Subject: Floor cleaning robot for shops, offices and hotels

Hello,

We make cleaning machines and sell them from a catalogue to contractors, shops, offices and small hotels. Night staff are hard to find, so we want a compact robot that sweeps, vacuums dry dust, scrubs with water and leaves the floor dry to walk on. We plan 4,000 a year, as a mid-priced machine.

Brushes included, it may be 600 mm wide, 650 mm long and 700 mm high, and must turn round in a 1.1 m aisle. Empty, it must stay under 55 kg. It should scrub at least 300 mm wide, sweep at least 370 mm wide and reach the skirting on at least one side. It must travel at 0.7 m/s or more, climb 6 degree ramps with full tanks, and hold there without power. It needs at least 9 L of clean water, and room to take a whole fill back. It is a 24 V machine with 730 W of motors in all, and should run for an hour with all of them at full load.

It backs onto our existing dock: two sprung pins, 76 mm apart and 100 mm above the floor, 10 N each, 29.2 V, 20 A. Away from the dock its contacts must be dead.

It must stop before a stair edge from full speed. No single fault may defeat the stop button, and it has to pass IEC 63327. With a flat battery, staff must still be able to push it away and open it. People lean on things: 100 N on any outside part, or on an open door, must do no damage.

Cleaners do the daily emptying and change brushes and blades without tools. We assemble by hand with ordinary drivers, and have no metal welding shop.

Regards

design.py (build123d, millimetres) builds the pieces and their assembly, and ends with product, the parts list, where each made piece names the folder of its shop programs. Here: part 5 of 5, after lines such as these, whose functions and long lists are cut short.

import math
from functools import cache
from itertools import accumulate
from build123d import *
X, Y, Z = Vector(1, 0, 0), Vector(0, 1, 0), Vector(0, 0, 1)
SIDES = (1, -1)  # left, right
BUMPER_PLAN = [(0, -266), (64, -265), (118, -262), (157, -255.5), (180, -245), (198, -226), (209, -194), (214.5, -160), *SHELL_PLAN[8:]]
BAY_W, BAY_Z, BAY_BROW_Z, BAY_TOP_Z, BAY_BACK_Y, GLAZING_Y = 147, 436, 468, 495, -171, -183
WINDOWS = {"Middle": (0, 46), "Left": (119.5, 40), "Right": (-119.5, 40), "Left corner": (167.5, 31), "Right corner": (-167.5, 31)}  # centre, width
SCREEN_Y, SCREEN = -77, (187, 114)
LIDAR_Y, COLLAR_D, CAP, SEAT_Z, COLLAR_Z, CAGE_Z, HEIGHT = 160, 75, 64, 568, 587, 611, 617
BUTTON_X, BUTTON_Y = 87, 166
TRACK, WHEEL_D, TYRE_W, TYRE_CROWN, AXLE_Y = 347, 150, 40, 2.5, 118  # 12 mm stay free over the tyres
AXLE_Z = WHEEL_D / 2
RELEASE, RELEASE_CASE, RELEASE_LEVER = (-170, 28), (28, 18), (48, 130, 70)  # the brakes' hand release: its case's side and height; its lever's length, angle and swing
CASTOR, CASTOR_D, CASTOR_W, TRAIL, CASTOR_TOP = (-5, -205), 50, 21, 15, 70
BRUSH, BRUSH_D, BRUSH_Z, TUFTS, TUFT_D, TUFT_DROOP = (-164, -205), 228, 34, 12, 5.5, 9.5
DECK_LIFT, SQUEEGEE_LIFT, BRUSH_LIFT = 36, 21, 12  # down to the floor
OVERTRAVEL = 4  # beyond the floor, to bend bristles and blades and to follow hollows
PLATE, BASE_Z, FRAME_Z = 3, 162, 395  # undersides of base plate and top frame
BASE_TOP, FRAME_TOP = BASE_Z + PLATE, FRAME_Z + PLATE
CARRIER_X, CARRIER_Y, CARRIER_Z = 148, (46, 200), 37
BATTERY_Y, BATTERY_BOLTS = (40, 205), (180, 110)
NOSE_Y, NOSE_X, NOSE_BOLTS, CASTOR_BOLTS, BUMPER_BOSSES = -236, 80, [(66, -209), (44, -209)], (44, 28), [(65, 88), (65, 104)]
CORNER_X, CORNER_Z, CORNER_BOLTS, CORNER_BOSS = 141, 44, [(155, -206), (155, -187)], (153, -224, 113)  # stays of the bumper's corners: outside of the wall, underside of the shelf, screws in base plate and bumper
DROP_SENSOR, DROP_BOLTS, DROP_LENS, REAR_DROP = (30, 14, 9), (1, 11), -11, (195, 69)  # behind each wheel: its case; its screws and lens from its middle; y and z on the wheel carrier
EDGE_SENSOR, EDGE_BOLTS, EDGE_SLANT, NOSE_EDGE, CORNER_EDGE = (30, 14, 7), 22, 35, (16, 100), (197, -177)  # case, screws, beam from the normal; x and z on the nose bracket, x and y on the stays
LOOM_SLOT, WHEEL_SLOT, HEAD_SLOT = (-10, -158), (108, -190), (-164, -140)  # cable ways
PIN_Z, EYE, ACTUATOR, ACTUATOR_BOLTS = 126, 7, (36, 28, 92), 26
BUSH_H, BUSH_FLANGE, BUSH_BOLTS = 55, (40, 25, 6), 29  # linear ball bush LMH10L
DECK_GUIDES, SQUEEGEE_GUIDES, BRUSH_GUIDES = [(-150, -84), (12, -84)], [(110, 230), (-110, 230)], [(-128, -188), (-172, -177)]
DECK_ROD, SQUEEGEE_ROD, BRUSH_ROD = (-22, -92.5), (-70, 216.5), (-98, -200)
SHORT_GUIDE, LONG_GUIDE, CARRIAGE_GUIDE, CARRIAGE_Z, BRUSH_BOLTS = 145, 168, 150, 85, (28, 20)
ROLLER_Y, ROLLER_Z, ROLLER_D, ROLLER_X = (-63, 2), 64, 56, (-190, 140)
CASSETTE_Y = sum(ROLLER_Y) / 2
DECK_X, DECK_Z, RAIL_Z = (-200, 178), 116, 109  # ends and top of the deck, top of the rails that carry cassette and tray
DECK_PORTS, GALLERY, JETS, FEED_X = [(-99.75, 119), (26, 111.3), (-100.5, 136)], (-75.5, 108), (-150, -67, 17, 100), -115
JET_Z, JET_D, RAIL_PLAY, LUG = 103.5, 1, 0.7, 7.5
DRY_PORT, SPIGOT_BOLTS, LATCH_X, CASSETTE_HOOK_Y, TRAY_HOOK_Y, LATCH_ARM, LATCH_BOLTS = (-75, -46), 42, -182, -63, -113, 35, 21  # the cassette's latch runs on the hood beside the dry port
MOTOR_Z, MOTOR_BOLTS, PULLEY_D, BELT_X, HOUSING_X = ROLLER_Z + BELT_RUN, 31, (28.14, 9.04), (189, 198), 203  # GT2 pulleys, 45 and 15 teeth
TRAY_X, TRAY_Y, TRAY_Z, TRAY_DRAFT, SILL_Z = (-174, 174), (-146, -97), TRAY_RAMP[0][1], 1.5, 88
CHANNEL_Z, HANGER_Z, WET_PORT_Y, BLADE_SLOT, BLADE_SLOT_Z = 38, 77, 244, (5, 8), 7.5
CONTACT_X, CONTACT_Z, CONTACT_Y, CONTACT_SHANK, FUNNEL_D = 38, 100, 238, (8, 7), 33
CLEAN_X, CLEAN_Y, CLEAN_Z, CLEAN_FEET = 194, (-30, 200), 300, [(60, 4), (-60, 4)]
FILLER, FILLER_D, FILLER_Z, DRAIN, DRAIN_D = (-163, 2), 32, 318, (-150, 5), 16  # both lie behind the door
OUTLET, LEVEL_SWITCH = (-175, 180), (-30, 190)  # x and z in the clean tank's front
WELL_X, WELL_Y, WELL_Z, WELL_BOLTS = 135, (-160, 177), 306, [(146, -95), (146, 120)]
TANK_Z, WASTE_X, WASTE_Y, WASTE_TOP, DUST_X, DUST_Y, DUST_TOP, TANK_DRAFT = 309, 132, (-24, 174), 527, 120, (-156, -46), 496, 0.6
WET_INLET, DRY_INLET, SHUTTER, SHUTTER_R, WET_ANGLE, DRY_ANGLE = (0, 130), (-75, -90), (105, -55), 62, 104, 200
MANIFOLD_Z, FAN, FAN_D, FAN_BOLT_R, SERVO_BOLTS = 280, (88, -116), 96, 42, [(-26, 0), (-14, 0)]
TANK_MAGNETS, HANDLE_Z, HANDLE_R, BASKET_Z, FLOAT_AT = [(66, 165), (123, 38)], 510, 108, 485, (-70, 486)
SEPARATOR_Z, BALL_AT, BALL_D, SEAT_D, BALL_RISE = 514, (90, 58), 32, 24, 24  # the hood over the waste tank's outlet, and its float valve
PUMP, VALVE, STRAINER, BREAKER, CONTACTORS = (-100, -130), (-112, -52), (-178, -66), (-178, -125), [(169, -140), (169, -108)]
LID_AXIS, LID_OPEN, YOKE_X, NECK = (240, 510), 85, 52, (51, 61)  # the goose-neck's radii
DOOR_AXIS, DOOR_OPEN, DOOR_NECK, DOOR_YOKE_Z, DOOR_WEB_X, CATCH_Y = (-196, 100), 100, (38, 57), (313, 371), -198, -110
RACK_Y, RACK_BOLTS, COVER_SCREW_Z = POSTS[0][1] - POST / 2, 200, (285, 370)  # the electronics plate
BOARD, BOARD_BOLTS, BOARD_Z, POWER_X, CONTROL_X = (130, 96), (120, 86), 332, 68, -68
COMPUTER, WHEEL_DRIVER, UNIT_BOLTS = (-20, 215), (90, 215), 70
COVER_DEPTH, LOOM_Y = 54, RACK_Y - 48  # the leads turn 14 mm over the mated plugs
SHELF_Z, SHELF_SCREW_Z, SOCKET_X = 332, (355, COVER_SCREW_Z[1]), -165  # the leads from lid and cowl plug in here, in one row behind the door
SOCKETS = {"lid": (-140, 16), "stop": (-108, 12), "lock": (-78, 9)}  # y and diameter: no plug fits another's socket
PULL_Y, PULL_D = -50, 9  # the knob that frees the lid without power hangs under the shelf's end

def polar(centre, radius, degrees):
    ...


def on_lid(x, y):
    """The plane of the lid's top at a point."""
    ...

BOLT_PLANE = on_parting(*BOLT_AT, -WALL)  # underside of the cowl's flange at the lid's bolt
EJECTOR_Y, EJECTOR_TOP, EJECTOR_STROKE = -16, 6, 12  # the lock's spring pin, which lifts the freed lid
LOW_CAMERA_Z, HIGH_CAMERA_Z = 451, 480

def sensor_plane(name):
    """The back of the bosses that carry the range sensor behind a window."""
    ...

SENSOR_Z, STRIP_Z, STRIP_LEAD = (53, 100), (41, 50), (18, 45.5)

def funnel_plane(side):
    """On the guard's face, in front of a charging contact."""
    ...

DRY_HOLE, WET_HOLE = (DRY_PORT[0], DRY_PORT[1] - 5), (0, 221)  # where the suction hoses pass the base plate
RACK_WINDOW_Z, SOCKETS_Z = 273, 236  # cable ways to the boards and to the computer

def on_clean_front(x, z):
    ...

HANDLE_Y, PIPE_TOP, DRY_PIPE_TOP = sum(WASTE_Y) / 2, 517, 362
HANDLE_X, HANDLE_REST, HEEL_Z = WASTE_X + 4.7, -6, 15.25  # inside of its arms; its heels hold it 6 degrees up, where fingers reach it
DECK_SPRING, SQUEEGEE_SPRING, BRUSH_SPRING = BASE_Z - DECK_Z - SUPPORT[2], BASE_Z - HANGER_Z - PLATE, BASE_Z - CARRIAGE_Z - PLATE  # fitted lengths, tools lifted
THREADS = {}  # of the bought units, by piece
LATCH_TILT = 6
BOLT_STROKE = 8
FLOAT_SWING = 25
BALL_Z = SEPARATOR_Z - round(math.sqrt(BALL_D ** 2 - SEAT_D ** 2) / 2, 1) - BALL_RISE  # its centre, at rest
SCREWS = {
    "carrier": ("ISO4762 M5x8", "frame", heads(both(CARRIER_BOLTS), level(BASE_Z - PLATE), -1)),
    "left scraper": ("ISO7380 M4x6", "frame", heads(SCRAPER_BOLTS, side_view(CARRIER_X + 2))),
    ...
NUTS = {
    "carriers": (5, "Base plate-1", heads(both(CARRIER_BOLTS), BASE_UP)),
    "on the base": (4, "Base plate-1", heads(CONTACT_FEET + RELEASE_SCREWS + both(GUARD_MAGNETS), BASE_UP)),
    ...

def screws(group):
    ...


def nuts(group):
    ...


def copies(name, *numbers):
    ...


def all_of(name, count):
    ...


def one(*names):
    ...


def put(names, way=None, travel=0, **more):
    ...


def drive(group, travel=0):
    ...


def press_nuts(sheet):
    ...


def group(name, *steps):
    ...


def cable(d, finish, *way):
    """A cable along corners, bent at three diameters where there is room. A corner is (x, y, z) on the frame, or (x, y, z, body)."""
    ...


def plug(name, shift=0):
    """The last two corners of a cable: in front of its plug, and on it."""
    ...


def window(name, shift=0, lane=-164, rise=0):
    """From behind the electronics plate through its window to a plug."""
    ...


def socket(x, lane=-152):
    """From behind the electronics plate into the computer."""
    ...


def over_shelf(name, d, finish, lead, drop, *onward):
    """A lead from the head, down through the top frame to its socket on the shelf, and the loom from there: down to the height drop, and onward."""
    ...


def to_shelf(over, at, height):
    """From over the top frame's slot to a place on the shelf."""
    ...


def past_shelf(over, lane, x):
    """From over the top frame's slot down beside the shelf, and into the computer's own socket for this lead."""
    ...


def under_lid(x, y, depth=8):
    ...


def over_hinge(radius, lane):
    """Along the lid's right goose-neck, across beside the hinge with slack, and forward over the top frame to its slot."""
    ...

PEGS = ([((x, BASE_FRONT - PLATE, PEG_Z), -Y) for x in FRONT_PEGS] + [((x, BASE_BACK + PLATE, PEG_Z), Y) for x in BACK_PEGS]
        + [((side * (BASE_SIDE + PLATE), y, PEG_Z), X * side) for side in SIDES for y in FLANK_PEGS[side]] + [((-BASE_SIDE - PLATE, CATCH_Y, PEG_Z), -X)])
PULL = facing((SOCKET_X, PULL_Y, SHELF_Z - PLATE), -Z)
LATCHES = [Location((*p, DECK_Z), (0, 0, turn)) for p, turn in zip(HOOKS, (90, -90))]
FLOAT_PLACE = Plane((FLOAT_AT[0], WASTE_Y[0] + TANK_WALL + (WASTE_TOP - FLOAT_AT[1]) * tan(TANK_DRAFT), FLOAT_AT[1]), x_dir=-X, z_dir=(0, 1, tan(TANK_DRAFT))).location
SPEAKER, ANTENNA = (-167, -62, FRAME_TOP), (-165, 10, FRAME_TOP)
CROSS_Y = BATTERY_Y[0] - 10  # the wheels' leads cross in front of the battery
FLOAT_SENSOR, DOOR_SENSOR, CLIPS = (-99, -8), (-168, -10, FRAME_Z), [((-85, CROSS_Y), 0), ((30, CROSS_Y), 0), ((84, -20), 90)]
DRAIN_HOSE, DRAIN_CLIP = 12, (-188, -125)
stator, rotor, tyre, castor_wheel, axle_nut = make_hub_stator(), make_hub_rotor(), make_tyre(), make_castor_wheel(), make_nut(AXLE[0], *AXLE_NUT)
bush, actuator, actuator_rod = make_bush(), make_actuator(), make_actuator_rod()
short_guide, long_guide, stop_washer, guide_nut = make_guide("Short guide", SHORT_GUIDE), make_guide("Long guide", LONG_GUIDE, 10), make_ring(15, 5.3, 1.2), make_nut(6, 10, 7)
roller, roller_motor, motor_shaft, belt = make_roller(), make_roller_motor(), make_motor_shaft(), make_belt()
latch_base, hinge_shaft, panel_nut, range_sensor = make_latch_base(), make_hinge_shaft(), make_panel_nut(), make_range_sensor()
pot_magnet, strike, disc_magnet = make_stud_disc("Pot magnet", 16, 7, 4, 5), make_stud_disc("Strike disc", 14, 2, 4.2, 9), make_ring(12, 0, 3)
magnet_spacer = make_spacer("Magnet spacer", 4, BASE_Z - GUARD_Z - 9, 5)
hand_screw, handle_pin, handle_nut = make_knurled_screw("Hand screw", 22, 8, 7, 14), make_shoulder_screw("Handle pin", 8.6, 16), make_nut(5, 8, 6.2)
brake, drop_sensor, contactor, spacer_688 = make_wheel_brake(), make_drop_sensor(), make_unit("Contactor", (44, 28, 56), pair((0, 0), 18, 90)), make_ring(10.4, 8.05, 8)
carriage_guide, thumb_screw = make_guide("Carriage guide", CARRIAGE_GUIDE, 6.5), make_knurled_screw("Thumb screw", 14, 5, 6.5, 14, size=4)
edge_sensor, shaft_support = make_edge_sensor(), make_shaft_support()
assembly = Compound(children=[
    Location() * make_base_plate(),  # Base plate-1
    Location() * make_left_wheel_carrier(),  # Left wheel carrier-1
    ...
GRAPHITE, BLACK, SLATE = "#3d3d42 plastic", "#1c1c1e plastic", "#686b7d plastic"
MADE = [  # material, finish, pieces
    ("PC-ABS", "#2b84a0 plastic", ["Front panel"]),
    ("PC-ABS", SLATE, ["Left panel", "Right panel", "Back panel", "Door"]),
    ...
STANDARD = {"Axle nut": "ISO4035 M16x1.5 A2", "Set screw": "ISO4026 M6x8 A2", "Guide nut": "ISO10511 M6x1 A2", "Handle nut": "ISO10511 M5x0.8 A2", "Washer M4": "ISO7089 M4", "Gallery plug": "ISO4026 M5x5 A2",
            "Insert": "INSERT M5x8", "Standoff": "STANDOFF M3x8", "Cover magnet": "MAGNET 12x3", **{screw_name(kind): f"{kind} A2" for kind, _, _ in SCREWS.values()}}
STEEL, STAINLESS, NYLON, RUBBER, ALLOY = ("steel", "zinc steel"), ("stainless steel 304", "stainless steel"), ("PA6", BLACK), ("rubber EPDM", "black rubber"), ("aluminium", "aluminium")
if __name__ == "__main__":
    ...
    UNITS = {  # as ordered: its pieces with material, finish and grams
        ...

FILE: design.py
        "solenoid water valve 24 V 3 W, normally shut": [("Water valve", "PA6", "white plastic", 60)],
        "water strainer with bowl, 100 micron": [("Strainer", "PP", "#b8d0e0 plastic", 35)],
        "main switch with 60 A circuit breaker, 48 V DC": [("Main switch", *NYLON, 90)],
        "sealed DC contactor 48 V 100 A, coil 24 V 3 W": [("Contactor", *NYLON, 130)],
        "keyed snap-in panel connector 16 mm, screened, USB-C with a 12 V pair, plug and socket": [("Lid socket", "TPE", BLACK, 9)],
        "keyed snap-in panel connector 12 mm, four poles of 4 A, plug and socket with brass contacts": [("Stop socket", "TPE", "#e0202a plastic", 5)],
        "keyed snap-in panel connector 9 mm, two poles of 3 A, plug and socket with brass contacts": [("Lock socket", "TPE", BLACK, 3)],
        "rotary shaft seal 10 x 16 x 4, NBR": [("Shaft seal", "rubber NBR", "black rubber", 1)],
        "servo 5 V, 1.5 N m": [("Air servo", *NYLON, 55), ("Air servo output", *ALLOY, 5)],
        "brushless wet-and-dry blower 24 V 250 W, 18 kPa, with built-in driver": [("Blower", *ALLOY, 950)],
        "pivoted float level indicator with magnet, push-in stem 12": [("Float stem", "TPE", BLACK, 3), ("Float", "PP", BLACK, 6)],
        "float shut-off for wet vacuums, cage 40, ball 32": [("Ball cage", "PP", "white plastic", 7), ("Float ball", "PP", "white plastic", 6)],
        "HEPA H13 filter 104 x 80 x 20 with foam edge seal": [("HEPA filter", "PP", "white plastic", 45), ("Filter seal", "foam", "black foam", 1)],
        "nonwoven dust bag with rubber collar": [("Dust bag", "fabric", "white fabric", 35)],
        "navigation computer 12 V 25 W with inertial unit, Wi-Fi and 4G": [("Computer", *ALLOY, 380)],
        "dual hub motor servo driver 24 V, 2 x 15 A, CAN, with brake terminals": [("Wheel driver", "aluminium", "black paint", 300)],
        "boxed speaker 4 ohm 3 W, self-adhesive": [("Speaker", "ABS", BLACK, 40)],
        "Wi-Fi and 4G antenna for metal surfaces, self-adhesive": [("Antenna", "ABS", BLACK, 15)],
        "magnetic field sensor 5 V, 1 mT, self-adhesive": [("Float sensor", "ABS", BLACK, 2)],
        "optical proximity sensor 5 V, I2C, self-adhesive": [("Door sensor", "ABS", BLACK, 3)],
    }
    pieces = {name: {"folder": name.lower().replace(" ", "_"), "material": material, "finish": finish} for material, finish, names in MADE for name in names}
    pieces |= {name: {"bought": kind} for name, kind in STANDARD.items()}
    pieces |= {name: {"bought": unit, "material": material, "finish": finish, "grams": grams, **({"threads": THREADS[name]} if THREADS.get(name) else {})}
               for unit, parts in UNITS.items() for name, material, finish, grams in parts}

    def brush_line(k, name):
        """The three bodies of one roller's drive."""
        return {f"{name} roller": copies("Roller", k) + copies("Roller bearing inner", k, k + 2),
                f"{name} drive": [f"Drive shaft-{k}", f"Large pulley-{k}", f"Washer M4-{k}", f"Bearing spacer-{k}", *copies("Drive bearing inner", k, k + 2)],
                f"{name} rotor": [f"Motor rotor-{k}", f"Small pulley-{k}"]}

    ROLLERS = ((1, "front"), (2, "rear"))
    bodies = {
        "frame": ["Base plate-1"],
        "left wheel": ["Hub rotor-1", "Tyre-1"], "right wheel": ["Hub rotor-2", "Tyre-2"],
        "castor": ["Castor fork-1"], "left castor wheel": ["Castor wheel-1"], "right castor wheel": ["Castor wheel-2"],
        "deck": [*one("Deck", "Water inlet", "Hose spigot", "Drive housing", "Drive cover", "Actuator rod"), *all_of("Drive bearing outer", 4), "Hose cuff-3",
                 *(c for name in ("Gallery plug", "Latch base", "Roller motor", "Belt", "Short guide", "Shaft support", "Stop washer") for c in all_of(name, 2))],
        "cassette": ["Cassette hood-1", "Rear skirt-1", *all_of("End plate", 2), *all_of("Thumb screw", 3), *all_of("Roller bearing outer", 4)],
        **brush_line(*ROLLERS[0]), **brush_line(*ROLLERS[1]),
        "tray": one("Debris tray", "Front skirt"), "cassette latch": ["Cassette latch-1"], "tray latch": ["Tray latch-1"],
        "brush carriage": ["Brush carriage-1", "Brush gearmotor-1", *all_of("Carriage guide", 2), *copies("Stop washer", 3, 4), "Actuator rod-3", *nuts("carriage guide"), *nuts("brush rod")],
        "side brush": one("Brush shaft", "Brush hub", "Bristles", "Brush boot", "Brush magnet"),
        "squeegee": [*one("Squeegee hanger", "Squeegee carrier", "Blade core", "Outer blade", "Inner blade", "Blade button", "Levelling screw", "Levelling spring", "Bubble level"),
                     *(c for name in ("Insert", "Hand screw", "Long guide", "Guide nut") for c in all_of(name, 2)), *all_of("Rocking bush", 4), *copies("Stop washer", 5, 6), "Actuator rod-2", "Hose cuff-4", *nuts("squeegee rod"), *nuts("levelling")],
        "shutter": one("Shutter", "Shutter pad", "Air servo output", "Washer M3"),
        "lid": [*one("Lid", "Lid yoke", "Screen", "Lidar", "Lidar cage", "Lidar cap", "Stop button", "Lid button", "Float sensor"), *all_of("Panel nut", 2), *all_of("Hinge shaft", 2), *all_of("Yoke washer", 2)],
        "lid bolt": ["Lid bolt-1"], "lid ejector": ["Lid ejector-1"], "lock pull": ["Pull knob-1"], "brake release": ["Release lever-1"],
        "door": ["Door-1", "Door yoke-1", "Strike disc-9"],
        "waste tank": [*one("Waste tank", "Waste cover", "Waste gasket", "Basket", "Basket seal", "Separator", "Separator seal", "Ball cage", "Float stem"), *all_of("Cover magnet", 4), *copies("Strike disc", 5, 6, 7, 8),
                       *(c for name in ("Handle pin", "Handle washer", "Sealing washer", "Handle nut") for c in all_of(name, 2))],
        "handle": ["Tank handle-1"], "float": ["Float-1"], "float ball": ["Float ball-1"],
        "dust tank": one("Dust tank", "Dust cover", "Dust gasket", "HEPA filter", "Filter seal", "Filter cover", "Dust bag"),
    }
    for name, (_, body, _) in SCREWS.items():
        bodies[body] += screws(name)

    def joint(name, kind, on, point, axis, limits=None, moves=None, **more):
        return {"name": name, "type": kind, "on": on, "moves": moves or name, "at": list(point), "axis": list(axis), **({"range": limits} if limits else {}), **more}

    LID_UP, DOOR_WIDE = {"lid bolt": BOLT_STROKE, "lid": LID_OPEN}, {"door": DOOR_OPEN}
    joints = [
        *(joint(f"{name} wheel", "hinge", "frame", (side * TRACK / 2, AXLE_Y, AXLE_Z), X) for name, side in (("left", 1), ("right", -1))),
        joint("castor swivel", "hinge", "frame", (*CASTOR, CASTOR_TOP - 6), Z, moves="castor"),
        *(joint(f"{name} castor wheel", "hinge", "castor", (CASTOR[0] + side * 11, CASTOR[1] + TRAIL, CASTOR_D / 2), X) for name, side in (("left", 1), ("right", -1))),
        # The floating rods only hold the tools up; springs and weight press them on the floor. The stop washers meet the bushes 1 to 3 mm past each range.
        # The side brush is lowered with the deck; left lifted, the tips of its bristles are bent by the front skirt and the tray.
        joint("deck lift", "slide", "frame", (*DECK_GUIDES[0], BASE_TOP + BUSH_H / 2), -Z, [0, DECK_LIFT + OVERTRAVEL], "deck", holds_by=["Lift actuator-1", "Actuator rod-1"]),
        joint("side brush lift", "slide", "frame", (*BRUSH_GUIDES[0], BASE_TOP + BUSH_H / 2), -Z, [0, BRUSH_LIFT + OVERTRAVEL], "brush carriage", holds_by=["Lift actuator-3", "Actuator rod-3"]),
        joint("squeegee lift", "slide", "frame", (*SQUEEGEE_GUIDES[0], BASE_TOP + BUSH_H / 2), -Z, [0, SQUEEGEE_LIFT + OVERTRAVEL], "squeegee", holds_by=["Lift actuator-2", "Actuator rod-2"]),
        joint("side brush", "hinge", "brush carriage", (*BRUSH, CARRIAGE_Z - 15), Z),
        joint("door", "hinge", "frame", (*DOOR_AXIS, sum(DOOR_YOKE_Z) / 2), -Z, [0, DOOR_OPEN], holds_by="hand"),  # shut, its pot magnet and its peg hold it
        joint("brake release", "hinge", "frame", (*RELEASE, BASE_Z - 10), Z, [0, RELEASE_LEVER[2]], after=DOOR_WIDE, holds_by=["Brake release-1", "Release lever-1"]),
        joint("lock pull", "slide", "frame", PULL.origin, -Z, [0, BOLT_STROKE], after=DOOR_WIDE, holds_by=["Pull sleeve-1", "Pull knob-1"]),
        *(joint(f"{name} latch", "hinge", "deck", (place * Pos(LATCH_ARM, 0, 6)).position, Plane(place).y_dir, [0, LATCH_TILT], holds_by=[f"Latch base-{k}", f"{name.title()} latch-1"])
          for k, name, place in zip((1, 2), ("cassette", "tray"), LATCHES)),
        joint("cassette", "slide", "deck", (0, CASSETTE_Y, RAIL_Z), -X, [0, 400], comes_out=True, after={**DOOR_WIDE, "cassette latch": LATCH_TILT}),
        joint("tray", "slide", "deck", (0, sum(TRAY_Y) / 2, RAIL_Z), -X, [0, 400], comes_out=True, after={**DOOR_WIDE, "tray latch": LATCH_TILT}),
        *(j for y, (_, name) in zip(ROLLER_Y, ROLLERS) for j in (joint(f"{name} drive", "hinge", "deck", (DECK_X[1] - 6, y, ROLLER_Z), X),
                                                                 joint(f"{name} rotor", "hinge", "deck", (DECK_X[1] - 6, y, MOTOR_Z), X),
                                                                 joint(f"{name} roller", "hinge", "cassette", (0, y, ROLLER_Z), X))),
        joint("air shutter", "hinge", "frame", (*SHUTTER, MANIFOLD_Z - 5), Z, [0, DRY_ANGLE - WET_ANGLE], "shutter"),
        joint("lid bolt", "slide", "frame", BOLT_PLANE.from_local_coords((0, 20, -8)), BOLT_PLANE.y_dir, [0, BOLT_STROKE]),
        joint("lid ejector", "slide", "frame", BOLT_PLANE.from_local_coords((0, EJECTOR_Y, -4)), BOLT_PLANE.z_dir, [0, EJECTOR_STROKE]),
        joint("lid", "hinge", "frame", (0, *LID_AXIS), -X, [0, LID_OPEN], after={"lid bolt": BOLT_STROKE}, holds_by=["Left hinge-1", "Hinge shaft-1"]),
        # Their weight and the suction keep the tanks in the well; they are held by hand only when lifted
        joint("waste tank", "slide", "frame", (0, HANDLE_Y, TANK_Z), Z, [0, 270], comes_out=True, after=LID_UP, holds_by="hand"),
        joint("dust tank", "slide", "frame", (0, sum(DUST_Y) / 2, TANK_Z), Z, [0, 230], comes_out=True, after=LID_UP, holds_by="hand"),
        joint("handle", "hinge", "waste tank", (0, HANDLE_Y, HANDLE_Z), -X, [0, 90 + HANDLE_REST], after=LID_UP, holds_by="hand"),
        joint("float", "hinge", "waste tank", (FLOAT_PLACE * Pos(0, 0, 7)).position, Plane(FLOAT_PLACE).z_dir, [0, FLOAT_SWING], holds_by="load"),
        joint("float ball", "slide", "waste tank", (*BALL_AT, BALL_Z), Z, [0, BALL_RISE], holds_by="load"),
    ]

    def joined(how, piece, *others):
        return [[other, piece, how] for other in others]

    BASE_LININGS = [*one("Loom lining", "Wheel lining", "Feed lining"), *all_of("Hose lining", 2)]
    LINE_SOCKETS = [f"{name.title()} socket-1" for name in SOCKETS]
    joins = [
        *(j for name, (_, sheet, _) in NUTS.items() for j in joined("press", sheet, *nuts(name))),
        *joined("snap", "Base plate-1", *all_of("Grommet", 9), *BASE_LININGS), ["Head lining-1", "Top frame-1", "snap"], *joined("snap", "Electronics plate-1", *all_of("Window lining", 2)),
        *joined("glue", "Base plate-1", *all_of("Cable clip", 3), "Hose clip-1"), *joined("snap", "Socket shelf-1", *LINE_SOCKETS, "Pull sleeve-1"),
        *joined("press", "Cowl-1", *all_of("Cowl sleeve", 4)), *([f"Short guide-{k}", f"Shaft support-{k}", "clamp"] for k in (1, 2)),
        *([f"Hose cuff-{k}", f"{spigot}-1", "press"] for k, spigot in enumerate(("Tank well", "Tank well", "Hose spigot", "Squeegee carrier"), 1)),
        *(j for k, panel in enumerate(("Front", "Back", "Left", "Right")) for j in joined("press", f"{panel} panel-1", *copies("Grommet", 2 * k + 1, 2 * k + 2))),
        *joined("glue", "Bumper-1", "Lip-1", "Pressure strip-1", *(f"{name} window-1" for name in WINDOWS)),
        *joined("glue", "Guard-1", *all_of("Funnel", 2)),
        *([f"Strike disc-{k}", f"Pot magnet-{k}", "magnet"] for k in range(1, 5)),
        *([f"Strike disc-{k + 4}", f"Cover magnet-{k}", "magnet"] for k in range(1, 5)),
        *joined("glue", "Waste cover-1", *one("Waste gasket", "Basket seal", "Separator seal"), *all_of("Cover magnet", 4)),
        *joined("press", "Electronics plate-1", *all_of("Standoff", 8)),
        *joined("snap", "Clean tank-1", *one("Filler cap", "Drain tap", "Tank outlet", "Level switch")),
        *joined("glue", "Drive housing-1", *all_of("Drive bearing outer", 4)),
        *joined("glue", "End plate-1", *copies("Roller bearing outer", 1, 2)), *joined("glue", "End plate-2", *copies("Roller bearing outer", 3, 4)),
        *([f"Small pulley-{k}", f"Motor rotor-{k}", "glue"] for k in (1, 2)),  # retaining compound
        *joined("press", "Squeegee carrier-1", *all_of("Insert", 2)),  # knurled and set with heat
        *joined("press", "Squeegee hanger-1", *all_of("Rocking bush", 4)),
        *joined("glue", "Tank well-1", *all_of("Port seal", 4)), ["Manifold gasket-1", "Manifold-1", "glue"], ["Shaft seal-1", "Manifold-1", "press"], ["Shutter pad-1", "Shutter-1", "glue"],
        ["Separator-1", "Waste tank-1", "press"], ["Ball cage-1", "Separator-1", "weld"], ["Front skirt-1", "Debris tray-1", "glue"], ["Rear skirt-1", "Cassette hood-1", "glue"],
        *joined("glue", "Top frame-1", *one("Speaker", "Antenna", "Door sensor")), ["Float sensor-1", "Lid-1", "glue"],
        *joined("press", "Dust tank-1", *one("Filter seal", "Filter cover", "Dust bag")),
        *joined("press", "Fan sleeve-1", "Fan casing-1", "Blower-1"),
        ["Glazing-1", "Camera bay-1", "glue"], ["Screen-1", "Lid-1", "glue"], ["Lidar cap-1", "Lidar cage-1", "glue"], ["Brush magnet-1", "Brush shaft-1", "magnet"],
        ["Blade button-1", "Squeegee carrier-1", "press"], ["Blade core-1", "Blade button-1", "snap"],  # the pin's balls hold the core until its button is pushed
        ["Bubble level-1", "Squeegee carrier-1", "glue"], ["Clean tank-1", "Base plate-1", "rests"], ["Fan seal-1", "Blower-1", "glue"],
        ["Muffler-1", "Fan casing-1", "rests"], ["Basket-1", "Waste tank-1", "rests"], ["Float stem-1", "Waste tank-1", "snap"],
        ["Dust gasket-1", "Dust cover-1", "glue"], ["Dust cover-1", "Dust tank-1", "rests"],
    ]

    def by_side(names, way, travel):
        """One step for the left copies, one for the right."""
        return [put([f"{name}-{k}" for name in names], X * side * way, travel) for k, side in ((1, 1), (2, -1))]

    def bearings(name, numbers, way):
        return [put([f"{name} inner-{k}", f"{name} outer-{k}"], way, 12) for k in numbers]

    def actuator_steps(k, name):
        return [put([f"Lift actuator-{k}", f"Actuator rod-{k}"], Z, 100), drive(f"{name} actuator")]

    def bushes(name, *numbers):
        """They go over the shafts of a tool that already hangs, and so are lined up by them."""
        return [put(copies("Guide bush", *numbers), Z, 110), drive(f"{name} bushes", 130)]

    # Service. Battery: four screws under its tray. Flanks and back, and with the left flank the belts: lift the tanks out and undo two screws through the well.
    # Rollers: three thumb screws. Air valve: lift the well out and undo the manifold's screws.
    # Without power, behind the door: the yellow knob frees the lid, and with it the way to the fuses; the yellow lever frees the wheels.
    # Boards: the front panel's two screws lie behind the flank and the door; its ears spring 3 mm past the cowl as it is pulled off.
    order = [
        put(["Base plate-1"]), *press_nuts("Base plate"), put(BASE_LININGS, Z, 8), put([*all_of("Cable clip", 3), "Hose clip-1"], -Z, 8),
        *(put(copies("Grommet", 2 * k + 1, 2 * k + 2), -PEGS[2 * k][1], 10) for k in range(4)), put(["Grommet-9"], X, 10),
        put(all_of("Front post", 2) + all_of("Back post", 2) + ["Door pin-1"], Z, 100), drive("post feet"),
        # running gear
        *(group(f"{name} carrier", put([f"{name} wheel carrier-1"]), *press_nuts(f"{name} wheel carrier"), put([f"{name} scraper-1"], way, 20), drive(f"{name.lower()} scraper"),
                put([f"Drop sensor-{k}"], -way, 15), drive(f"{name.lower()} drop sensor")) for name, way, k in (("Left", X, 1), ("Right", -X, 2))),
        put(["@Left carrier"], -Z, 40), put(["@Right carrier"], -Z, 40), drive("carrier"), *by_side(["Hub stator", "Wheel brake", "Hub rotor", "Tyre"], 1, 80), *by_side(["Axle nut"], -1, 20),
        put(["Wing stay-1"], Y, 70), drive("wing stay"), put(one("Brake release", "Release lever"), -Z, 30), drive("brake release", 30),
        # what stands on the base plate
        *actuator_steps(1, "deck"), *actuator_steps(3, "brush"),
        put([*one("Pump", "Water valve", "Strainer", "Main switch"), *all_of("Contactor", 2)], Z, 100), drive("units"), put(["Fan casing-1"], Z, 100), drive("fan casing"),
        # brush deck
        group("left end", put(["End plate-1"]), *bearings("Roller bearing", (1, 2), -X)),
        group("right end", put(["End plate-2"]), *bearings("Roller bearing", (3, 4), X)),
        group("cassette", put(["Cassette hood-1"]), put(["@left end"], X, 20), drive("left end plate"), put(["Rear skirt-1"], -X, 340), put(all_of("Roller", 2), -X, 360), put(["@right end"], -X, 20), put(all_of("Thumb screw", 3), -X, 17)),
        group("tray", put(["Debris tray-1"]), put(["Front skirt-1"], Y, 15)),
        *(group(f"{name} belt", put([f"Large pulley-{k}"]), put([f"Belt-{k}"], X, 20), put([f"Small pulley-{k}"], path=[[0, 0, -25], [20, 0, 0]])) for k, name in ROLLERS),
        group("drive", put(["Drive housing-1"]), *bearings("Drive bearing", (1, 2), -X), put(all_of("Bearing spacer", 2), X, 20), *bearings("Drive bearing", (3, 4), X), put(all_of("Drive shaft", 2), -X, 50),
              *(put([f"Roller motor-{k}", f"Motor rotor-{k}"], -X, 30) for k in (1, 2)), drive("roller motors"), put(["@front belt"], X, 25), put(["@rear belt"], X, 25),
              put(copies("Washer M4", 1, 2), X, 10), drive("front pulley"), drive("rear pulley")),
        *(group(f"guide {k}", put([f"Shaft support-{k}"]), put([f"Short guide-{k}"], Z, 15), drive(f"shaft clamp {k}")) for k in (1, 2)),
        group("deck", put(["Deck-1"]), put(["Gallery plug-1"], -X, 10), put(["Gallery plug-2"], X, 10), put(["@drive"], X, 100), drive("drive housing"),
              put(["Drive cover-1"], X, 10), drive("drive cover"), put(["@cassette"], -X, 380), put(["@tray"], -X, 390), put(one("Water inlet", "Hose spigot"), Z, 30), drive("spigot"),
              put(["Hose cuff-3"], Z, 20), put(["Latch base-1", "Cassette latch-1"], Z, 30), put(["Latch base-2", "Tray latch-1"], Z, 30), drive("latches"),
              put(["@guide 1"], Z, 30), put(["@guide 2"], Z, 30), drive("shaft supports"), put(all_of("Deck spring", 2), Z, 150)),
        put(["@deck"], -Z, 220), drive("deck rod", 380), *bushes("deck", 1, 2), put(copies("Stop washer", 1, 2), Z, 10), drive("deck stops"),
        group("battery", put(["Battery tray-1"]), put(["Battery-1"], Z, 20), drive("battery")), put(["@battery"], -Z, 170), drive("battery tray"), *actuator_steps(2, "squeegee"),
        # side brush drive and squeegee hanger
        group("carriage", put(["Brush carriage-1"]), *press_nuts("Brush carriage"), put(one("Brush gearmotor", "Brush shaft"), -Z, 10), drive("gearmotor"), put(all_of("Carriage guide", 2), Z, 20), put(["Brush spring-1"], Z, 155)),
        put(["@carriage"], -Z, 120), drive("brush rod"), *bushes("brush", 5, 6), put(copies("Stop washer", 3, 4), Z, 10), drive("brush carriage stops"),
        group("hanger", put(["Squeegee hanger-1"]), *press_nuts("Squeegee hanger"), put(all_of("Long guide", 2), Z, 15), put(all_of("Guide nut", 2), -Z, 10), put(all_of("Squeegee spring", 2), Z, 175),
              put(copies("Rocking bush", 1, 2), Z, 10), put(copies("Rocking bush", 3, 4), -Z, 10)),
        group("left contact", put(["Contact bracket-1"]), put(["Insulating bush-1"], Y, 10), put(["Insulating washer-1"], -Y, 10), put(["Charging contact-1"], Y, 10), put(["Cable lug-1"], -Y, 10), put(screws("contacts")[:1], -Y, 15)),
        group("right contact", put(["Contact bracket-2"]), put(["Insulating bush-2"], Y, 10), put(["Insulating washer-2"], -Y, 10), put(["Charging contact-2"], Y, 10), put(["Cable lug-2"], -Y, 10), put(screws("contacts")[1:], -Y, 15)),
        put(["@left contact"], -Z, 140), put(["@right contact"], -Z, 140), drive("contact brackets"),
        put(["@hanger"], -Z, 200), drive("squeegee rod", 60), *bushes("squeegee", 3, 4), put(copies("Stop washer", 5, 6), Z, 10), drive("squeegee stops"),
        group("shelf", put(["Socket shelf-1"]), put(LINE_SOCKETS, Z, 15), put(one("Pull sleeve", "Pull knob"), -Z, 18)), put(["@shelf"], Y, 20), drive("shelf"),
        put(all_of("Magnet spacer", 4), -Z, 20), put(all_of("Pot magnet", 4), -Z, 20),
        put(["Wing-1"], -X, 90), drive("wing", 65),

        # nose
        group("bumper", put(["Bumper-1"]), put([f"{name} window-1" for name in WINDOWS], -Y, 10), put(["Pressure strip-1"], -Y, 60), put(["Lip-1"], -Y, 120), put(all_of("Range sensor", 5), Y, 20), drive("sensors")),
        *(group(f"{name} corner", put([f"{name} corner stay-1"]), *press_nuts(f"{name} corner stay"), put([f"Edge sensor-{k}"], -Z, 15), drive(f"{name.lower()} edge sensor")) for k, name in ((1, "Left"), (2, "Right"))),
        group("nose", put(["Nose bracket-1"]), *press_nuts("Nose bracket"), put([*one("Castor plate", "Castor fork"), *all_of("Castor wheel", 2)], -Z, 20), drive("castor"),
              put(copies("Edge sensor", 3, 4), -Y, 15), drive("nose edge sensors"), put(["@bumper"], -Y, 90), drive("bumper"), put(["@Left corner"], Y, 110), put(["@Right corner"], Y, 110), drive("bumper corners")),
        put(["@nose"], -Y, 130), drive("nose"), drive("corner stays"),
        # water, air and electronics
        group("clean tank", put(["Clean tank-1"]), put(["Drain tap-1"], -Z, 10), put(one("Tank outlet", "Level switch"), on_clean_front(0, 0).z_dir, 45)),
        put(["@clean tank"], Z, 260), put(["Muffler-1"], Z, 70), put(["Fan sleeve-1"], Z, 70), put(["Blower-1"], Z, 70), put(["Fan seal-1"], Z, 10),
        group("rack", put(["Electronics plate-1"]), put(all_of("Standoff", 8), Y, 12), put(all_of("Window lining", 2), Y, 8), put(one("Power board", "Control board"), -Y, 20), drive("boards"),
              put(one("Computer", "Wheel driver"), -Y, 20), drive("rack units")),
        put(["@rack"], Z, 230), drive("rack"),
        # top frame and door
        group("top frame", put(["Top frame-1"]), *press_nuts("Top frame"), put(["Head lining-1"], Z, 8), put(["Door sensor-1"], -Z, 10), put(["Pot magnet-5"], -X, 10),
              put(all_of("Front cowl post", 2) + all_of("Back cowl post", 2), Z, 20), drive("cowl posts"), put(one("Speaker", "Antenna"), Z, 10)),
        put(["Set collar-1"], Z, 100), put(["Set screw-1"], -Y, 10), put(["Door yoke-1"], Z, 90), put(["Door sleeve-1"], Z, 25),
        put(["@top frame"], Z, 110), drive("post heads"),
        group("door", put(["Door-1"]), put(["Strike disc-9"], X, 12)), put(["@door"], -X, 60), drive("door", 120), put(["Filler cap-1"], Z, 15),
        # tank well; its hoses and leads are joined before the covers close over them
        group("manifold", put(["Manifold-1"]), put(one("Shaft seal", "Manifold gasket"), Z, 25), put(one("Air servo", "Air servo output"), -Z, 25), drive("servo"),
              put(["Shutter-1"], Z, 12), put(["Shutter pad-1"], Z, 10), put(["Washer M3-1"], Z, 8), drive("shutter")),
        group("well", put(["Tank well-1"]), put(["@manifold"], -Z, 25), drive("manifold"), put(all_of("Port seal", 4), Z, 100), put(copies("Hose cuff", 1, 2), -Z, 20)),
        put(["@well"], Z, 320), drive("well"), put(["Splash cover-1"], -Y, 70), drive("splash cover"),
        put(["Front panel-1"], -Y, 130), drive("front panel"), put(["Back panel-1"], Y, 60), drive("back panel", 120), put(["Left panel-1"], X, 90), drive("left panel"), put(["Right panel-1"], -X, 90), drive("right panel"),
        # the cameras' leads come up with the loom, and are plugged in from the empty well
        group("bay", put(["Camera bay-1"]), put(one("Depth camera", "Colour camera"), -Y, 60), put(["Bay bracket-1"], Y, 50), drive("cameras"), put(["Glazing-1"], -Y, 50)),
        put(["@bay"], Z, 120), drive("bay bracket"),
        # tanks
        group("separator", put(["Separator-1"]), put(one("Ball cage", "Float ball"), -Z, 10)),
        group("waste cover", put(["Waste cover-1"]), put(one("Waste gasket", "Basket seal", "Separator seal"), -Z, 20), put(all_of("Cover magnet", 4), -Z, 20)),
        group("waste tank", put(["Waste tank-1"]), put(copies("Strike disc", 5, 6, 7, 8), Z, 12), put(one("Float stem", "Float"), path=[list(Plane(FLOAT_PLACE).z_dir * 7), [0, 0, 60]]), *by_side(["Handle washer"], 1, 12),
              put(["Tank handle-1"], -Y, 130), *by_side(["Handle pin"], 1, 30), *by_side(["Sealing washer"], -1, 10), *by_side(["Handle nut"], -1, 10), put(["Basket-1"], Z, 50),
              put(["@separator"], Z, 80), put(["@waste cover"], Z, 20)),
        group("dust cover", put(["Dust cover-1"]), put(["Dust gasket-1"], -Z, 20)),
        group("dust tank", put(["Dust tank-1"]), put(one("HEPA filter", "Filter seal"), Z, 190), put(["Filter cover-1"], Z, 180), put(["Dust bag-1"], Z, 160), put(["@dust cover"], Z, 20)),
        put(["@waste tank"], Z, 250), put(["@dust tank"], Z, 250),
        # head: its leads plug into the shelf behind the door
        group("hinges", put(["Lid yoke-1"]), put(["Left hinge-1", "Hinge shaft-1"], path=[[-6, 0, 0], [0, 30, 0]]), put(["Right hinge-1", "Hinge shaft-2"], path=[[6, 0, 0], [0, 30, 0]]),
              put(["Yoke washer-1"], X, 10), drive("left yoke arm"), put(["Yoke washer-2"], -X, 10), drive("right yoke arm"), put(["Hinge bracket-1"], -Z, 30), drive("hinges")),
        put(["@hinges"], Z, 160), drive("hinge bracket"),
        group("cowl", put(["Cowl-1"]), put(all_of("Cowl sleeve", 4), -Z, 6), put(one("Lid lock", "Lid bolt", "Lid ejector"), -BOLT_PLANE.z_dir, 60), drive("lid lock")), put(["@cowl"], Z, 180), drive("cowl"),
        group("lid", put(["Lid-1"]), put(["Screen-1"], on_lid(0, SCREEN_Y).z_dir, 15), put(["Float sensor-1"], -Z, 30), put(["Lidar-1"], Z, 20), drive("lidar"),
              put(one("Stop button", "Lid button"), on_lid(0, BUTTON_Y).z_dir, 30), put(all_of("Panel nut", 2), -on_lid(0, BUTTON_Y).z_dir, 30)),
        put(["@lid"], Z, 90, aside={"Lid bolt-1": list(BOLT_PLANE.y_dir * BOLT_STROKE)}), put(["Lidar cage-1"], Z, 50), drive("cage"), put(["Lidar cap-1"], Z, 10),
        group("squeegee", put(["Blade core-1"]), put(["Inner blade-1"], -Y, 10), put(["Outer blade-1"], Y, 10)),
        group("carrier with blades", put(["Squeegee carrier-1"]), put(all_of("Insert", 2), Z, 12), put(one("Blade button", "Bubble level"), Z, 12), put(["@squeegee"], -Z, 30)),
        put(["@carrier with blades"], -Z, 70), put(["Hose cuff-4"], Z, 14), put(all_of("Hand screw", 2), Z, 17), put(["Levelling spring-1"], Z, 5), put(["Levelling screw-1"], Z, 27),
        put(one("Brush hub", "Bristles", "Brush boot", "Brush magnet"), -Z, 40),
        group("guard", put(["Guard-1"]), put(all_of("Strike disc", 4), Z, 12), *(put([f"Funnel-{k}"], funnel_plane(side).z_dir, 15) for k, side in ((1, 1), (2, -1)))),
        put(["@guard"], path=[[0, 0, -6], [0, 30, 0], [40, 0, 0], [0, 130, 0]]),
    ]

    # Rails. Battery, 25.6 V, 60 A: battery, main switch and breaker, power board (studs "battery" and "ground").
    #   Motor rail, 24 V, 30 A steady and 53 A peak: two contactors in series (from stud "feed" to stud "motors"), each with its coil behind one contact of the stop button (plugs "stop", "contactors").
    #   The controller switches both coils as well, and measures the rail. It first fills the drivers' capacitors through a relay, a 0.3 A polyfuse and a resistor, fed through both contacts of the stop button,
    #   and gives up if the rail hasn't risen in a second. At each start it opens the contactors in turn, and so finds a welded one. Either alone cuts the drives.
    #   Stop circuit: 24 V, with its own 2 A fuse. The first coil also lies behind the switch of the brakes' release lever (plug "release").
    #   Charge, 29.2 V 20 A: contacts, fuse and relay, battery. A diode lets the dock feed the control board and that relay through their 7.5 A fuse, so a pack that has cut off is woken;
    #   the controller senses the dock before it closes the relay, and reads current and temperature from the pack (CAN at "battery bus").
    #   12 V 5 A, of which 3.3 A are used: step-down converter on the battery rail, so that the computer stays on in a stop.
    #   Control board ("power link" to "control link"): 24 V 7.5 A, from it 5 V 3 A and 3.3 V 0.2 A, and its own motor rail through a relay that falls with the stop button.
    # Hub motors with Hall sensors and encoders, 15 A peak each: wheel driver (plug "wheels", 30 A, CAN at "wheel bus"), one cable through each axle.
    # Wheel brakes, 0.4 A each: plug "brakes", by way of the wheel driver's terminals. They clamp in a stop, without power, and when the controller parks.
    #   They have their own switch, so the screen frees them with the drives dead; in a stop or without power the lever does, by two Bowden cables through the axles.
    # Blower, 11 A, and roller motors, 2.5 A and 6 A peak each: their own drivers; fused motor rail, speed and tacho at "blower", and with direction at "front roller", "rear roller".
    # Lift actuators with potentiometers, side brush motor, 2 A peak each: four H-bridges on the control board, plugs of the same names.
    #   The controller reads the side brush's current at a shunt, and switches its motor off in a stall.
    # Pump, valve and lid lock (24 V): a polyfuse and a low-side switch each, at "pump", "valve", "lock". Air servo (5 V): "servo". Water level switch: "level".
    # Range, edge and drop sensors in a chain, the pressure strip and the door sensor, which stops the brushes (5 V): "sensors". Cameras, speaker and antenna: computer (12 V at "computer", CAN at "bus").
    # Screen, with lidar, lid button and float sensor on its hub: computer, by one cable over the hinge. A risen float stops blower and pump;
    #   if it fails, the ball shuts the outlet, and the controller stops both when the blower's speed jumps.
    SHEATH, RED, HOSE, WATER, UNDER = "black rubber", "red rubber", "dark grey rubber", "white rubber", 152
    sensors = [sensor_plane(name) for name in ("Right corner", "Right", "Middle", "Left", "Left corner")]
    lock_end, lock_lead = (tuple(BOLT_PLANE.from_local_coords(p)) for p in ((0, 40, -8), (0, 26, -16)))
    pull_over = (-166, -127, 425)
    drop_x, drain_z = CARRIER_X - PLATE - DROP_SENSOR[2], BASE_Z - 3 - DRAIN_HOSE / 2
    pack_front, pack_back, axle_x, release_x = BATTERY_Y[0], BATTERY_Y[1] + 3.5, CARRIER_X - 6, RELEASE[0] + RELEASE_CASE[0] / 2
    cables = [
        # power
        cable(5, RED, (-42, pack_front, UNDER - 4), (-42, -120, UNDER - 4), (-38, -152, UNDER - 4), (-38, -152, 246), (-178, -138, 246), (-178, -138, 221)),
        cable(5, RED, (-178, -112, 221), (-178, -112, 262), (-120, -150, 273), (-20, -160, 273), *window("battery", 0, -160)),
        cable(5, RED, (162, -146, 221), (162, -146, 246), (140, -149, 256), (116, -169.5, 256), (70, -169.5, 256), (46, -165, 271), *window("feed", 0, -165, -2)),
        cable(5, RED, (180, -146, 221), (180, -146, 245), (180, -102, 245), (180, -102, 221)),
        cable(5, RED, (160, -102, 221), (160, -102, 268), (142, -149, 268), (116, -169, 273), *window("motors", 0, -169)),
        cable(5, SHEATH, (-36, pack_front, UNDER - 4), (-35, -158, UNDER - 4), (-8, -158, 268), (40, -169, 268), *window("ground", 0, -169, -5)),
        cable(3, SHEATH, (*CONTACTORS[1], 221), (*CONTACTORS[1], 234), (CONTACTORS[0][0], CONTACTORS[0][1] + 5, 234), (CONTACTORS[0][0], CONTACTORS[0][1] + 5, 221)),
        cable(3.5, SHEATH, (*CONTACTORS[0], 221), (*CONTACTORS[0], 262), (140, -153, 276), (120, -167, 277), *window("contactors", -3, -167, 4)),
        cable(3, SHEATH, (WHEEL_DRIVER[0] + 20, RACK_Y - 22, 251), (WHEEL_DRIVER[0] + 20, LOOM_Y, 290), *plug("brakes")),
        cable(3.6, RED, (CONTACT_X, CONTACT_Y - 7, CONTACT_Z + 18), (CONTACT_X, CONTACT_Y - 7, 146), (CONTACT_X + 10, pack_back, 146), (134, pack_back, 146), (134, 36, 146), (28, 36, 146), (24, -130, UNDER),
              (16, -160, UNDER), (16, -160, 273), *window("charge", -2.9, -160)),
        cable(3.6, SHEATH, (-CONTACT_X, CONTACT_Y - 7, CONTACT_Z + 18), (-CONTACT_X, CONTACT_Y - 7, 146), (-CONTACT_X - 10, pack_back, 146), (-134, pack_back, 146), (-134, 36, 135), (-4, 36, 135), (-4, -40, UNDER),
              (2, -164, UNDER), (10, -164, 277), *window("charge", 2.9, -164, 4)),
        *(cable(4, colour, (WHEEL_DRIVER[0] - 25 + shift, RACK_Y - 22, 251), (WHEEL_DRIVER[0] - 25 + shift, LOOM_Y, 280), *plug("wheels", shift)) for colour, shift in ((RED, -3.6), (SHEATH, 3.6))),
        cable(4, SHEATH, (20, RACK_Y - 12, 251), (30, LOOM_Y, 290), *plug("computer")),
        cable(4, "grey rubber", *plug("power link")[::-1], *plug("control link")),
        # motors
        cable(6, SHEATH, (axle_x, AXLE_Y + 2, AXLE_Z), (123, AXLE_Y + 2, AXLE_Z), (123, CROSS_Y, 140), (84, CROSS_Y, 156), (84, -60, 156), (86, -140, UNDER), (WHEEL_SLOT[0] + 8, WHEEL_SLOT[1], UNDER - 4), (WHEEL_SLOT[0] + 8, WHEEL_SLOT[1], 179)),
        cable(6, SHEATH, (-axle_x, AXLE_Y + 2, AXLE_Z), (-123, AXLE_Y + 2, AXLE_Z), (-123, CROSS_Y, 156), (72, CROSS_Y, 156), (74, -140, UNDER - 2), (WHEEL_SLOT[0] - 4, WHEEL_SLOT[1], UNDER - 4), (WHEEL_SLOT[0] - 4, WHEEL_SLOT[1], 179)),
        cable(4.5, SHEATH, (*polar(FAN, FAN_D / 2, 200), 238), (*polar(FAN, FAN_D / 2 + 26, 200), 238), (22, -166, 250), (50, -166, 275), *window("blower", 0, -166, 2)),
        *(cable(4, SHEATH, (DECK_X[1] - 82, y, MOTOR_Z, "deck"), (x, y, MOTOR_Z, "deck"), (x + 14, -112, UNDER - 3), (x - 38, -134, UNDER - 8), (x - 38, lane, UNDER), (x - 38, lane, 273), *window(f"{name} roller", 0, lane))
          for (_, name), y, x, lane in zip(ROLLERS, ROLLER_Y, (52, 44), (-166, -163))),
        cable(3.5, SHEATH, (-110, BRUSH[1] + 12, CARRIAGE_Z - 16, "brush carriage"), (-110, -164, CARRIAGE_Z - 16, "brush carriage"), (-128, -164, 110), (-100, -166, UNDER - 4), (-36, -166, UNDER - 4),
              (-36, -166, 273), *window("side brush", 0, -166)),
        cable(4, SHEATH, (*DECK_ROD, BASE_TOP + ACTUATOR[2]), (*DECK_ROD, 277), *window("deck lift", 0, -150, 4)),
        cable(4, SHEATH, (*BRUSH_ROD, BASE_TOP + ACTUATOR[2]), (BRUSH_ROD[0], LOOM_Y, 280), *plug("side brush lift")),
        cable(4, SHEATH, (*SQUEEGEE_ROD, BASE_TOP + ACTUATOR[2]), (*SQUEEGEE_ROD, 385), (-158, 172, 385), (-158, 20, 385), (-143, -64, 383), (-143, -64, 282), *window("squeegee lift", 0, -146, 4)),
        cable(3, SHEATH, (PUMP[0] - 20, PUMP[1], 206), (PUMP[0] - 20, PUMP[1], 258), (-70, -160, 269), *window("pump", 0, -160, -4)),
        cable(3, SHEATH, (VALVE[0] + 10, VALVE[1], 198), (VALVE[0] + 22, VALVE[1], 198), (-88, -42, 240), (-52, -60, 269), *window("valve", 0, -140, -4)),
        cable(3, SHEATH, (SHUTTER[0] - 30, SHUTTER[1], 256), (-4, SHUTTER[1], 266), (-4, -156, 277), *window("servo", 0, -156, 4)),
        *over_shelf("lock", 3, SHEATH, [lock_lead, (lock_lead[0], lock_lead[1] + 3, 466), (-160, -104, 446), (-162, -128, 425)], 290, (-120, -153, 278), *window("lock", 0, -153, 5)),
        # Bowden cables of the two hand releases, and the lead of the lever's switch
        cable(2.5, "grey rubber", lock_end, (-132, -48, lock_end[2]), (-130, -48, 470), (-130, -70, 456), (-166, -108, 440), pull_over, *to_shelf(pull_over, (SOCKET_X, PULL_Y), 11)),
        cable(4, "grey rubber", (release_x, RELEASE[1] + 6, 150), (-129, RELEASE[1] + 6, 150), (-128, 62, 104), (-127, AXLE_Y - 3, AXLE_Z), (-axle_x, AXLE_Y - 3, AXLE_Z)),
        cable(4, "grey rubber", (release_x, RELEASE[1] - 2, 148), (-130, RELEASE[1] - 2, 148), (-90, 27, 128), (128, 27, 128), (128, 62, 104), (127, AXLE_Y - 3, AXLE_Z), (axle_x, AXLE_Y - 3, AXLE_Z)),
        cable(2.5, SHEATH, (release_x, RELEASE[1] - 7, UNDER), (-49, RELEASE[1] - 7, UNDER - 2), (-49, -130, UNDER - 2), (-14, -150, UNDER - 2), (-14, -150, 250), (40, -171, 262), (110, -171, 262), *window("release", -2, -169, -4)),
        # sensors and signals
        cable(3, SHEATH, (LEVEL_SWITCH[0], CLEAN_Y[0] - 6, LEVEL_SWITCH[1]), (LEVEL_SWITCH[0], -58, LEVEL_SWITCH[1]), (-50, -70, 250), (-52, -140, 273), *window("level", 0, -146)),
        *(cable(3, SHEATH, (a[0] + 5, a[1] + 1, 105), (a[0] + 5, a[1] + 8, 119), (b[0] - 5, b[1] + 8, 119), (b[0] - 5, b[1] + 1, 105)) for a, b in zip(sensors[1:3], sensors[2:4])),
        *(cable(3, SHEATH, (side * (a[0] + 9), a[1] + 1, 94), (side * (a[0] + 13), a[1] + 1, 94), (side * (a[0] + 13), a[1] + 4, 108), (side * (CORNER_X + 4), a[1] + 4, 103), (side * (b[0] - 16), b[1] + 1, 92), (side * (b[0] - 9), b[1] + 1, 92))
          for a, b in [sensors[3:]] for side in SIDES),
        cable(2.5, SHEATH, (STRIP_LEAD[0], BUMPER_PLAN[0][1], STRIP_LEAD[1]), (STRIP_LEAD[0], -243, STRIP_LEAD[1]), (5, -243, 66), (5, sensors[2][1] + 2, 66)),
        cable(3.5, SHEATH, (0, sensors[2][1] + 2, 88), (0, -246, 88), (0, -246, 115), (-10, -200, 115), (-20, -166, 130), (-24, -166, 269), *window("sensors", 0, -166, -4)),
        cable(3, SHEATH, (COMPUTER[0] - 40, RACK_Y - 12, 251), (COMPUTER[0] - 46, LOOM_Y, 290), *plug("bus")),
        cable(3, SHEATH, (WHEEL_DRIVER[0] - 42, RACK_Y - 22, 251), (WHEEL_DRIVER[0] - 42, LOOM_Y, 286), (CONTROL_X + 13, LOOM_Y, 290), *plug("wheel bus")),
        cable(3, SHEATH, (-30, pack_front, UNDER - 3), (-30.5, -153, UNDER - 3), (-30.5, -153, 277), *window("battery bus", 0, -153, 4)),
        *(cable(2.5, SHEATH, (side * drop_x, REAR_DROP[0] + 5, REAR_DROP[1]), (side * 128, REAR_DROP[0] + 5, REAR_DROP[1]), (side * 128, REAR_DROP[0] + 5, 132), (side * 138, 150, 132), (side * 138, 38 + side / 2, 124),
                (-54 + side, 37, 124), (-54 + side, -10, UNDER), (-54 + side, -130, UNDER), (-41 + side, -161, UNDER), (-41 + side, -161, 269), *window("sensors", side - 4, -161, -4)) for side in SIDES),
        *(cable(2.5, SHEATH, (side * NOSE_EDGE[0], NOSE_Y - 4, NOSE_EDGE[1] - 7), (side * NOSE_EDGE[0], NOSE_Y - 4, 82), (side * 6, NOSE_Y - 4, 76), (side * 6, sensors[2][1] + 2, 76)) for side in SIDES),
        *(cable(2.5, SHEATH, (side * CORNER_EDGE[0], CORNER_EDGE[1] + 15, CORNER_Z - 4), (side * CORNER_EDGE[0], -156.5, CORNER_Z - 4), (side * CORNER_EDGE[0], -156.5, 56), (side * 188, -222, 62),
                (side * (sensors[4][0] + 16), sensors[4][1] + 1, 62), (side * (sensors[4][0] + 9), sensors[4][1] + 1, 62)) for side in SIDES),
        *(cable(3, SHEATH, (0, BAY_BACK_Y, z), (0, BAY_BACK_Y + 11, z), (-50, BAY_BACK_Y + 11, z - 16), (-118, -163, 420), *past_shelf((x, y, 420), y + 2, end))
          for z, x, y, end in ((LOW_CAMERA_Z, -164, -152, -54), (HIGH_CAMERA_Z, -160, -148, -46))),
        cable(2.5, SHEATH, (SPEAKER[0], SPEAKER[1] - 28, FRAME_TOP + 14), *past_shelf((-159, -133, FRAME_TOP + 14), -135, -30)),
        cable(2.5, SHEATH, (ANTENNA[0] - 4, ANTENNA[1] - 25, FRAME_TOP + 8), (ANTENNA[0] - 4, ANTENNA[1] - 25, 431), *past_shelf((-159, -143, 431), -140, -20)),
        *over_shelf("lid", 6, SHEATH, [under_lid(-60, -70, 9.2), under_lid(-118, -70, 9.2), under_lid(-118, -36, 6.3), under_lid(-118, 40, 6.5), under_lid(-YOKE_X - 8, 130, 9), under_lid(-YOKE_X - 8, 156, 10),
                                       *over_hinge(NECK[0] + 1, -160)[:-1], (SOCKET_X, SOCKETS["lid"][0], 436)], SOCKETS_Z, *socket(-8, -146)),
        *over_shelf("stop", 4, RED, [tuple(on_lid(-BUTTON_X, BUTTON_Y).from_local_coords((11, 0, -16))) + ("lid",), (-YOKE_X - 8, 172, 556, "lid"), *over_hinge(NECK[1] - 2, -167)],
                    292, (-110, -153, 292), (20, -162, 284), *window("stop", 0, -168, 5)),
        cable(2.5, SHEATH, under_lid(FLOAT_SENSOR[0] + 10, FLOAT_SENSOR[1], 5), under_lid(-70, FLOAT_SENSOR[1], 5), under_lid(-70, -22, 7.5), under_lid(-70, -44, 12), under_lid(-70, -56, 6.1)),
        cable(2.5, SHEATH, (DOOR_SENSOR[0], DOOR_SENSOR[1] - 10, 391), (DOOR_SENSOR[0], -40, 391), (-152, -70, 388), (-146, -118, 388), (-146, -118, 286), *window("sensors", 4, -146, 0)),
        cable(3.5, SHEATH, (0, LIDAR_Y, SEAT_Z, "lid"), (0, LIDAR_Y, 548, "lid"), under_lid(64, 90, 14), under_lid(64, 0), under_lid(60, -60)),
        cable(3, SHEATH, tuple(on_lid(BUTTON_X, BUTTON_Y).from_local_coords((0, -11, -16))) + ("lid",), under_lid(BUTTON_X - 10, 90, 10), under_lid(72, 0), under_lid(70, -60, 7.6)),
        # stretch hoses, which follow the lifts: squeegee to waste tank, deck to dust tank; then clean tank, strainer, pump, valve, deck
        cable(28, HOSE, (0, WET_PORT_Y, 90, "squeegee"), (0, WET_PORT_Y, 108, "squeegee"), (*WET_HOLE, 146), (*WET_HOLE, 195), (*WET_INLET, 268), (*WET_INLET, WELL_Z - 21)),
        cable(28, HOSE, (*DRY_PORT, DECK_Z + 20, "deck"), (*DRY_HOLE, 185), (*DRY_INLET, 250), (*DRY_INLET, WELL_Z - 21)),
        cable(6, WATER, (OUTLET[0], CLEAN_Y[0] - 12, OUTLET[1]), (OUTLET[0], STRAINER[1] + 15, OUTLET[1])),
        cable(6, WATER, (*STRAINER, 221), (*STRAINER, 250), (-128, -62, 250), (-104, -122, 244), (-77, -122, 234), (-77, -122, 209)),
        cable(6, WATER, (PUMP[0] + 16, PUMP[1] + 16, 182), (PUMP[0] + 2, -92, 176), (VALVE[0] + 8, VALVE[1] - 11, 174)),
        cable(6, WATER, (*VALVE, 205), (*VALVE, 252), (FEED_X + 10, -94, 252), (FEED_X, GALLERY[0] - 4, 185), (FEED_X, GALLERY[0], DECK_Z + 14, "deck")),  # its loop pays out the deck's travel
        # the drain hose is unclipped and laid out through the door
        cable(DRAIN_HOSE, WATER, (DRAIN[0], DRAIN[1] - 10.5, drain_z), (DRAIN[0], -28, drain_z), (DRAIN_CLIP[0], -75, drain_z), (*DRAIN_CLIP, drain_z)),
    ]

    TOOLS = {"deck lift": DECK_LIFT, "squeegee lift": SQUEEGEE_LIFT, "side brush lift": BRUSH_LIFT}
    product = {
        "name": "Compact sweeper-scrubber robot",
        "yearly": 4000,
        "pieces": pieces, "bodies": bodies, "joins": joins, "joints": joints, "order": order, "cables": cables,
        "stops": [{"joint": "door", "at": 0, "between": ["Strike disc-9", "Pot magnet-5"]}, {"joint": "door", "at": DOOR_OPEN, "between": ["Door yoke-1", "Right panel-1"]},
                  {"joint": "lid", "at": LID_OPEN, "between": ["Hinge shaft-1", "Left hinge-1"]}, {"joint": "cassette", "at": 0, "between": ["End plate-1", "Drive housing-1"]},
                  *({"joint": "handle", "at": end, "between": ["Tank handle-1", "Waste tank-1"]} for end in (0, 90 + HANDLE_REST)), {"joint": "float ball", "at": BALL_RISE, "between": ["Float ball-1", "Separator-1"]},
                  *({"joint": f"{name.lower()} tank", "at": 0, "between": [f"{name} tank-1", "Tank well-1"]} for name in ("Waste", "Dust")), {"joint": "tray", "at": 0, "between": ["Debris tray-1", "Drive housing-1"]}],
        "couples": [{"follows": f"{name} rotor", "drive": f"{name} drive", "between": [f"Small pulley-{k}", f"Large pulley-{k}"], "belt": f"Belt-{k}"} for k, name in ROLLERS],
        "followers": [{"joint": f"{name} roller", "between": [f"Roller-{k}", f"Drive shaft-{k}"], "pushed": True} for k, name in ROLLERS]
                     + [{"joint": "lid ejector", "between": ["Lid ejector-1", "Lid-1"], "toward": 1}],
        "springs": [{"copy": f"{name} spring-{k}", "from": ["frame", [*p, BASE_Z]], "to": [body, [*p, BASE_Z - length]]}
                    for name, body, guides, length in (("Deck", "deck", DECK_GUIDES, DECK_SPRING), ("Squeegee", "squeegee", SQUEEGEE_GUIDES, SQUEEGEE_SPRING), ("Brush", "brush carriage", BRUSH_GUIDES[:1], BRUSH_SPRING))
                    for k, p in enumerate(guides, 1)],
        "drives": [
            *({"joint": f"{name} wheel", "by": [f"Hub stator-{k}", f"Hub rotor-{k}"], "rated": 4.5, "peak": 10, "speed": 611, "brake": True} for k, name in ((1, "left"), (2, "right"))),
            *({"joint": name, "by": [f"Lift actuator-{k}", f"Actuator rod-{k}"], "rated": 300, "peak": 400, "speed": 10, "brake": True} for k, name in enumerate(TOOLS, 1)),
            *({"joint": f"{name} drive", "by": [f"Roller motor-{k}", f"Motor rotor-{k}"], "rated": 0.55, "peak": 1.4, "speed": 6000} for k, name in ROLLERS),
            {"joint": "side brush", "by": ["Brush gearmotor-1", "Brush shaft-1"], "rated": 0.7, "peak": 1.8, "speed": 600},
            {"joint": "air shutter", "by": ["Air servo-1", "Air servo output-1"], "rated": 0.5, "peak": 1.5, "speed": 200},
            {"joint": "lid bolt", "by": ["Lid lock-1", "Lid bolt-1"], "rated": 5, "peak": 10, "speed": 80}],
        "rolls": {"along": [0, -1, 0], "wheels": [["left wheel", "Tyre-1"], ["right wheel", "Tyre-2"], ["left castor wheel", "Castor wheel-1"], ["right castor wheel", "Castor wheel-2"]]},
        "carries": [{"on": ["Clean tank-1"], "newtons": 110}, {"on": ["Waste tank-1"], "newtons": 100}],
        # The rollers brush toward each other, lift the litter between them, and the front one throws it over into the tray.
        "show": [{"move": {**TOOLS, "air shutter": DRY_ANGLE - WET_ANGLE}, "seconds": 1.2},
                 {"move": {"roll": 600, "side brush": 1080, "front drive": 2160, "rear drive": -2160}, "seconds": 3, "steady": True},
                 {"move": {**dict.fromkeys(TOOLS, 0), "lid bolt": BOLT_STROKE}, "seconds": 0.8},
                 {"move": {"lid": LID_OPEN, "door": DOOR_OPEN}, "seconds": 1.5}],
        "spec": {"size": [520, 589, HEIGHT], "grams": 48000, "volts": 24, "watts": 730,
                 "flows": [{"of": "water", "bar": 1, "in": [FEED_X, GALLERY[0], DECK_Z + 12], "out": [JETS[-1], GALLERY[0], JET_Z + 0.5], "bore": 0.8},
                           {"of": "air", "bar": 0.18, "in": [*WET_INLET, WELL_Z - 18], "out": [*FAN, MANIFOLD_Z - 8], "open": {"air shutter": DRY_ANGLE - WET_ANGLE}, "shut": {"air shutter": 0}, "bore": 10}]},
    }
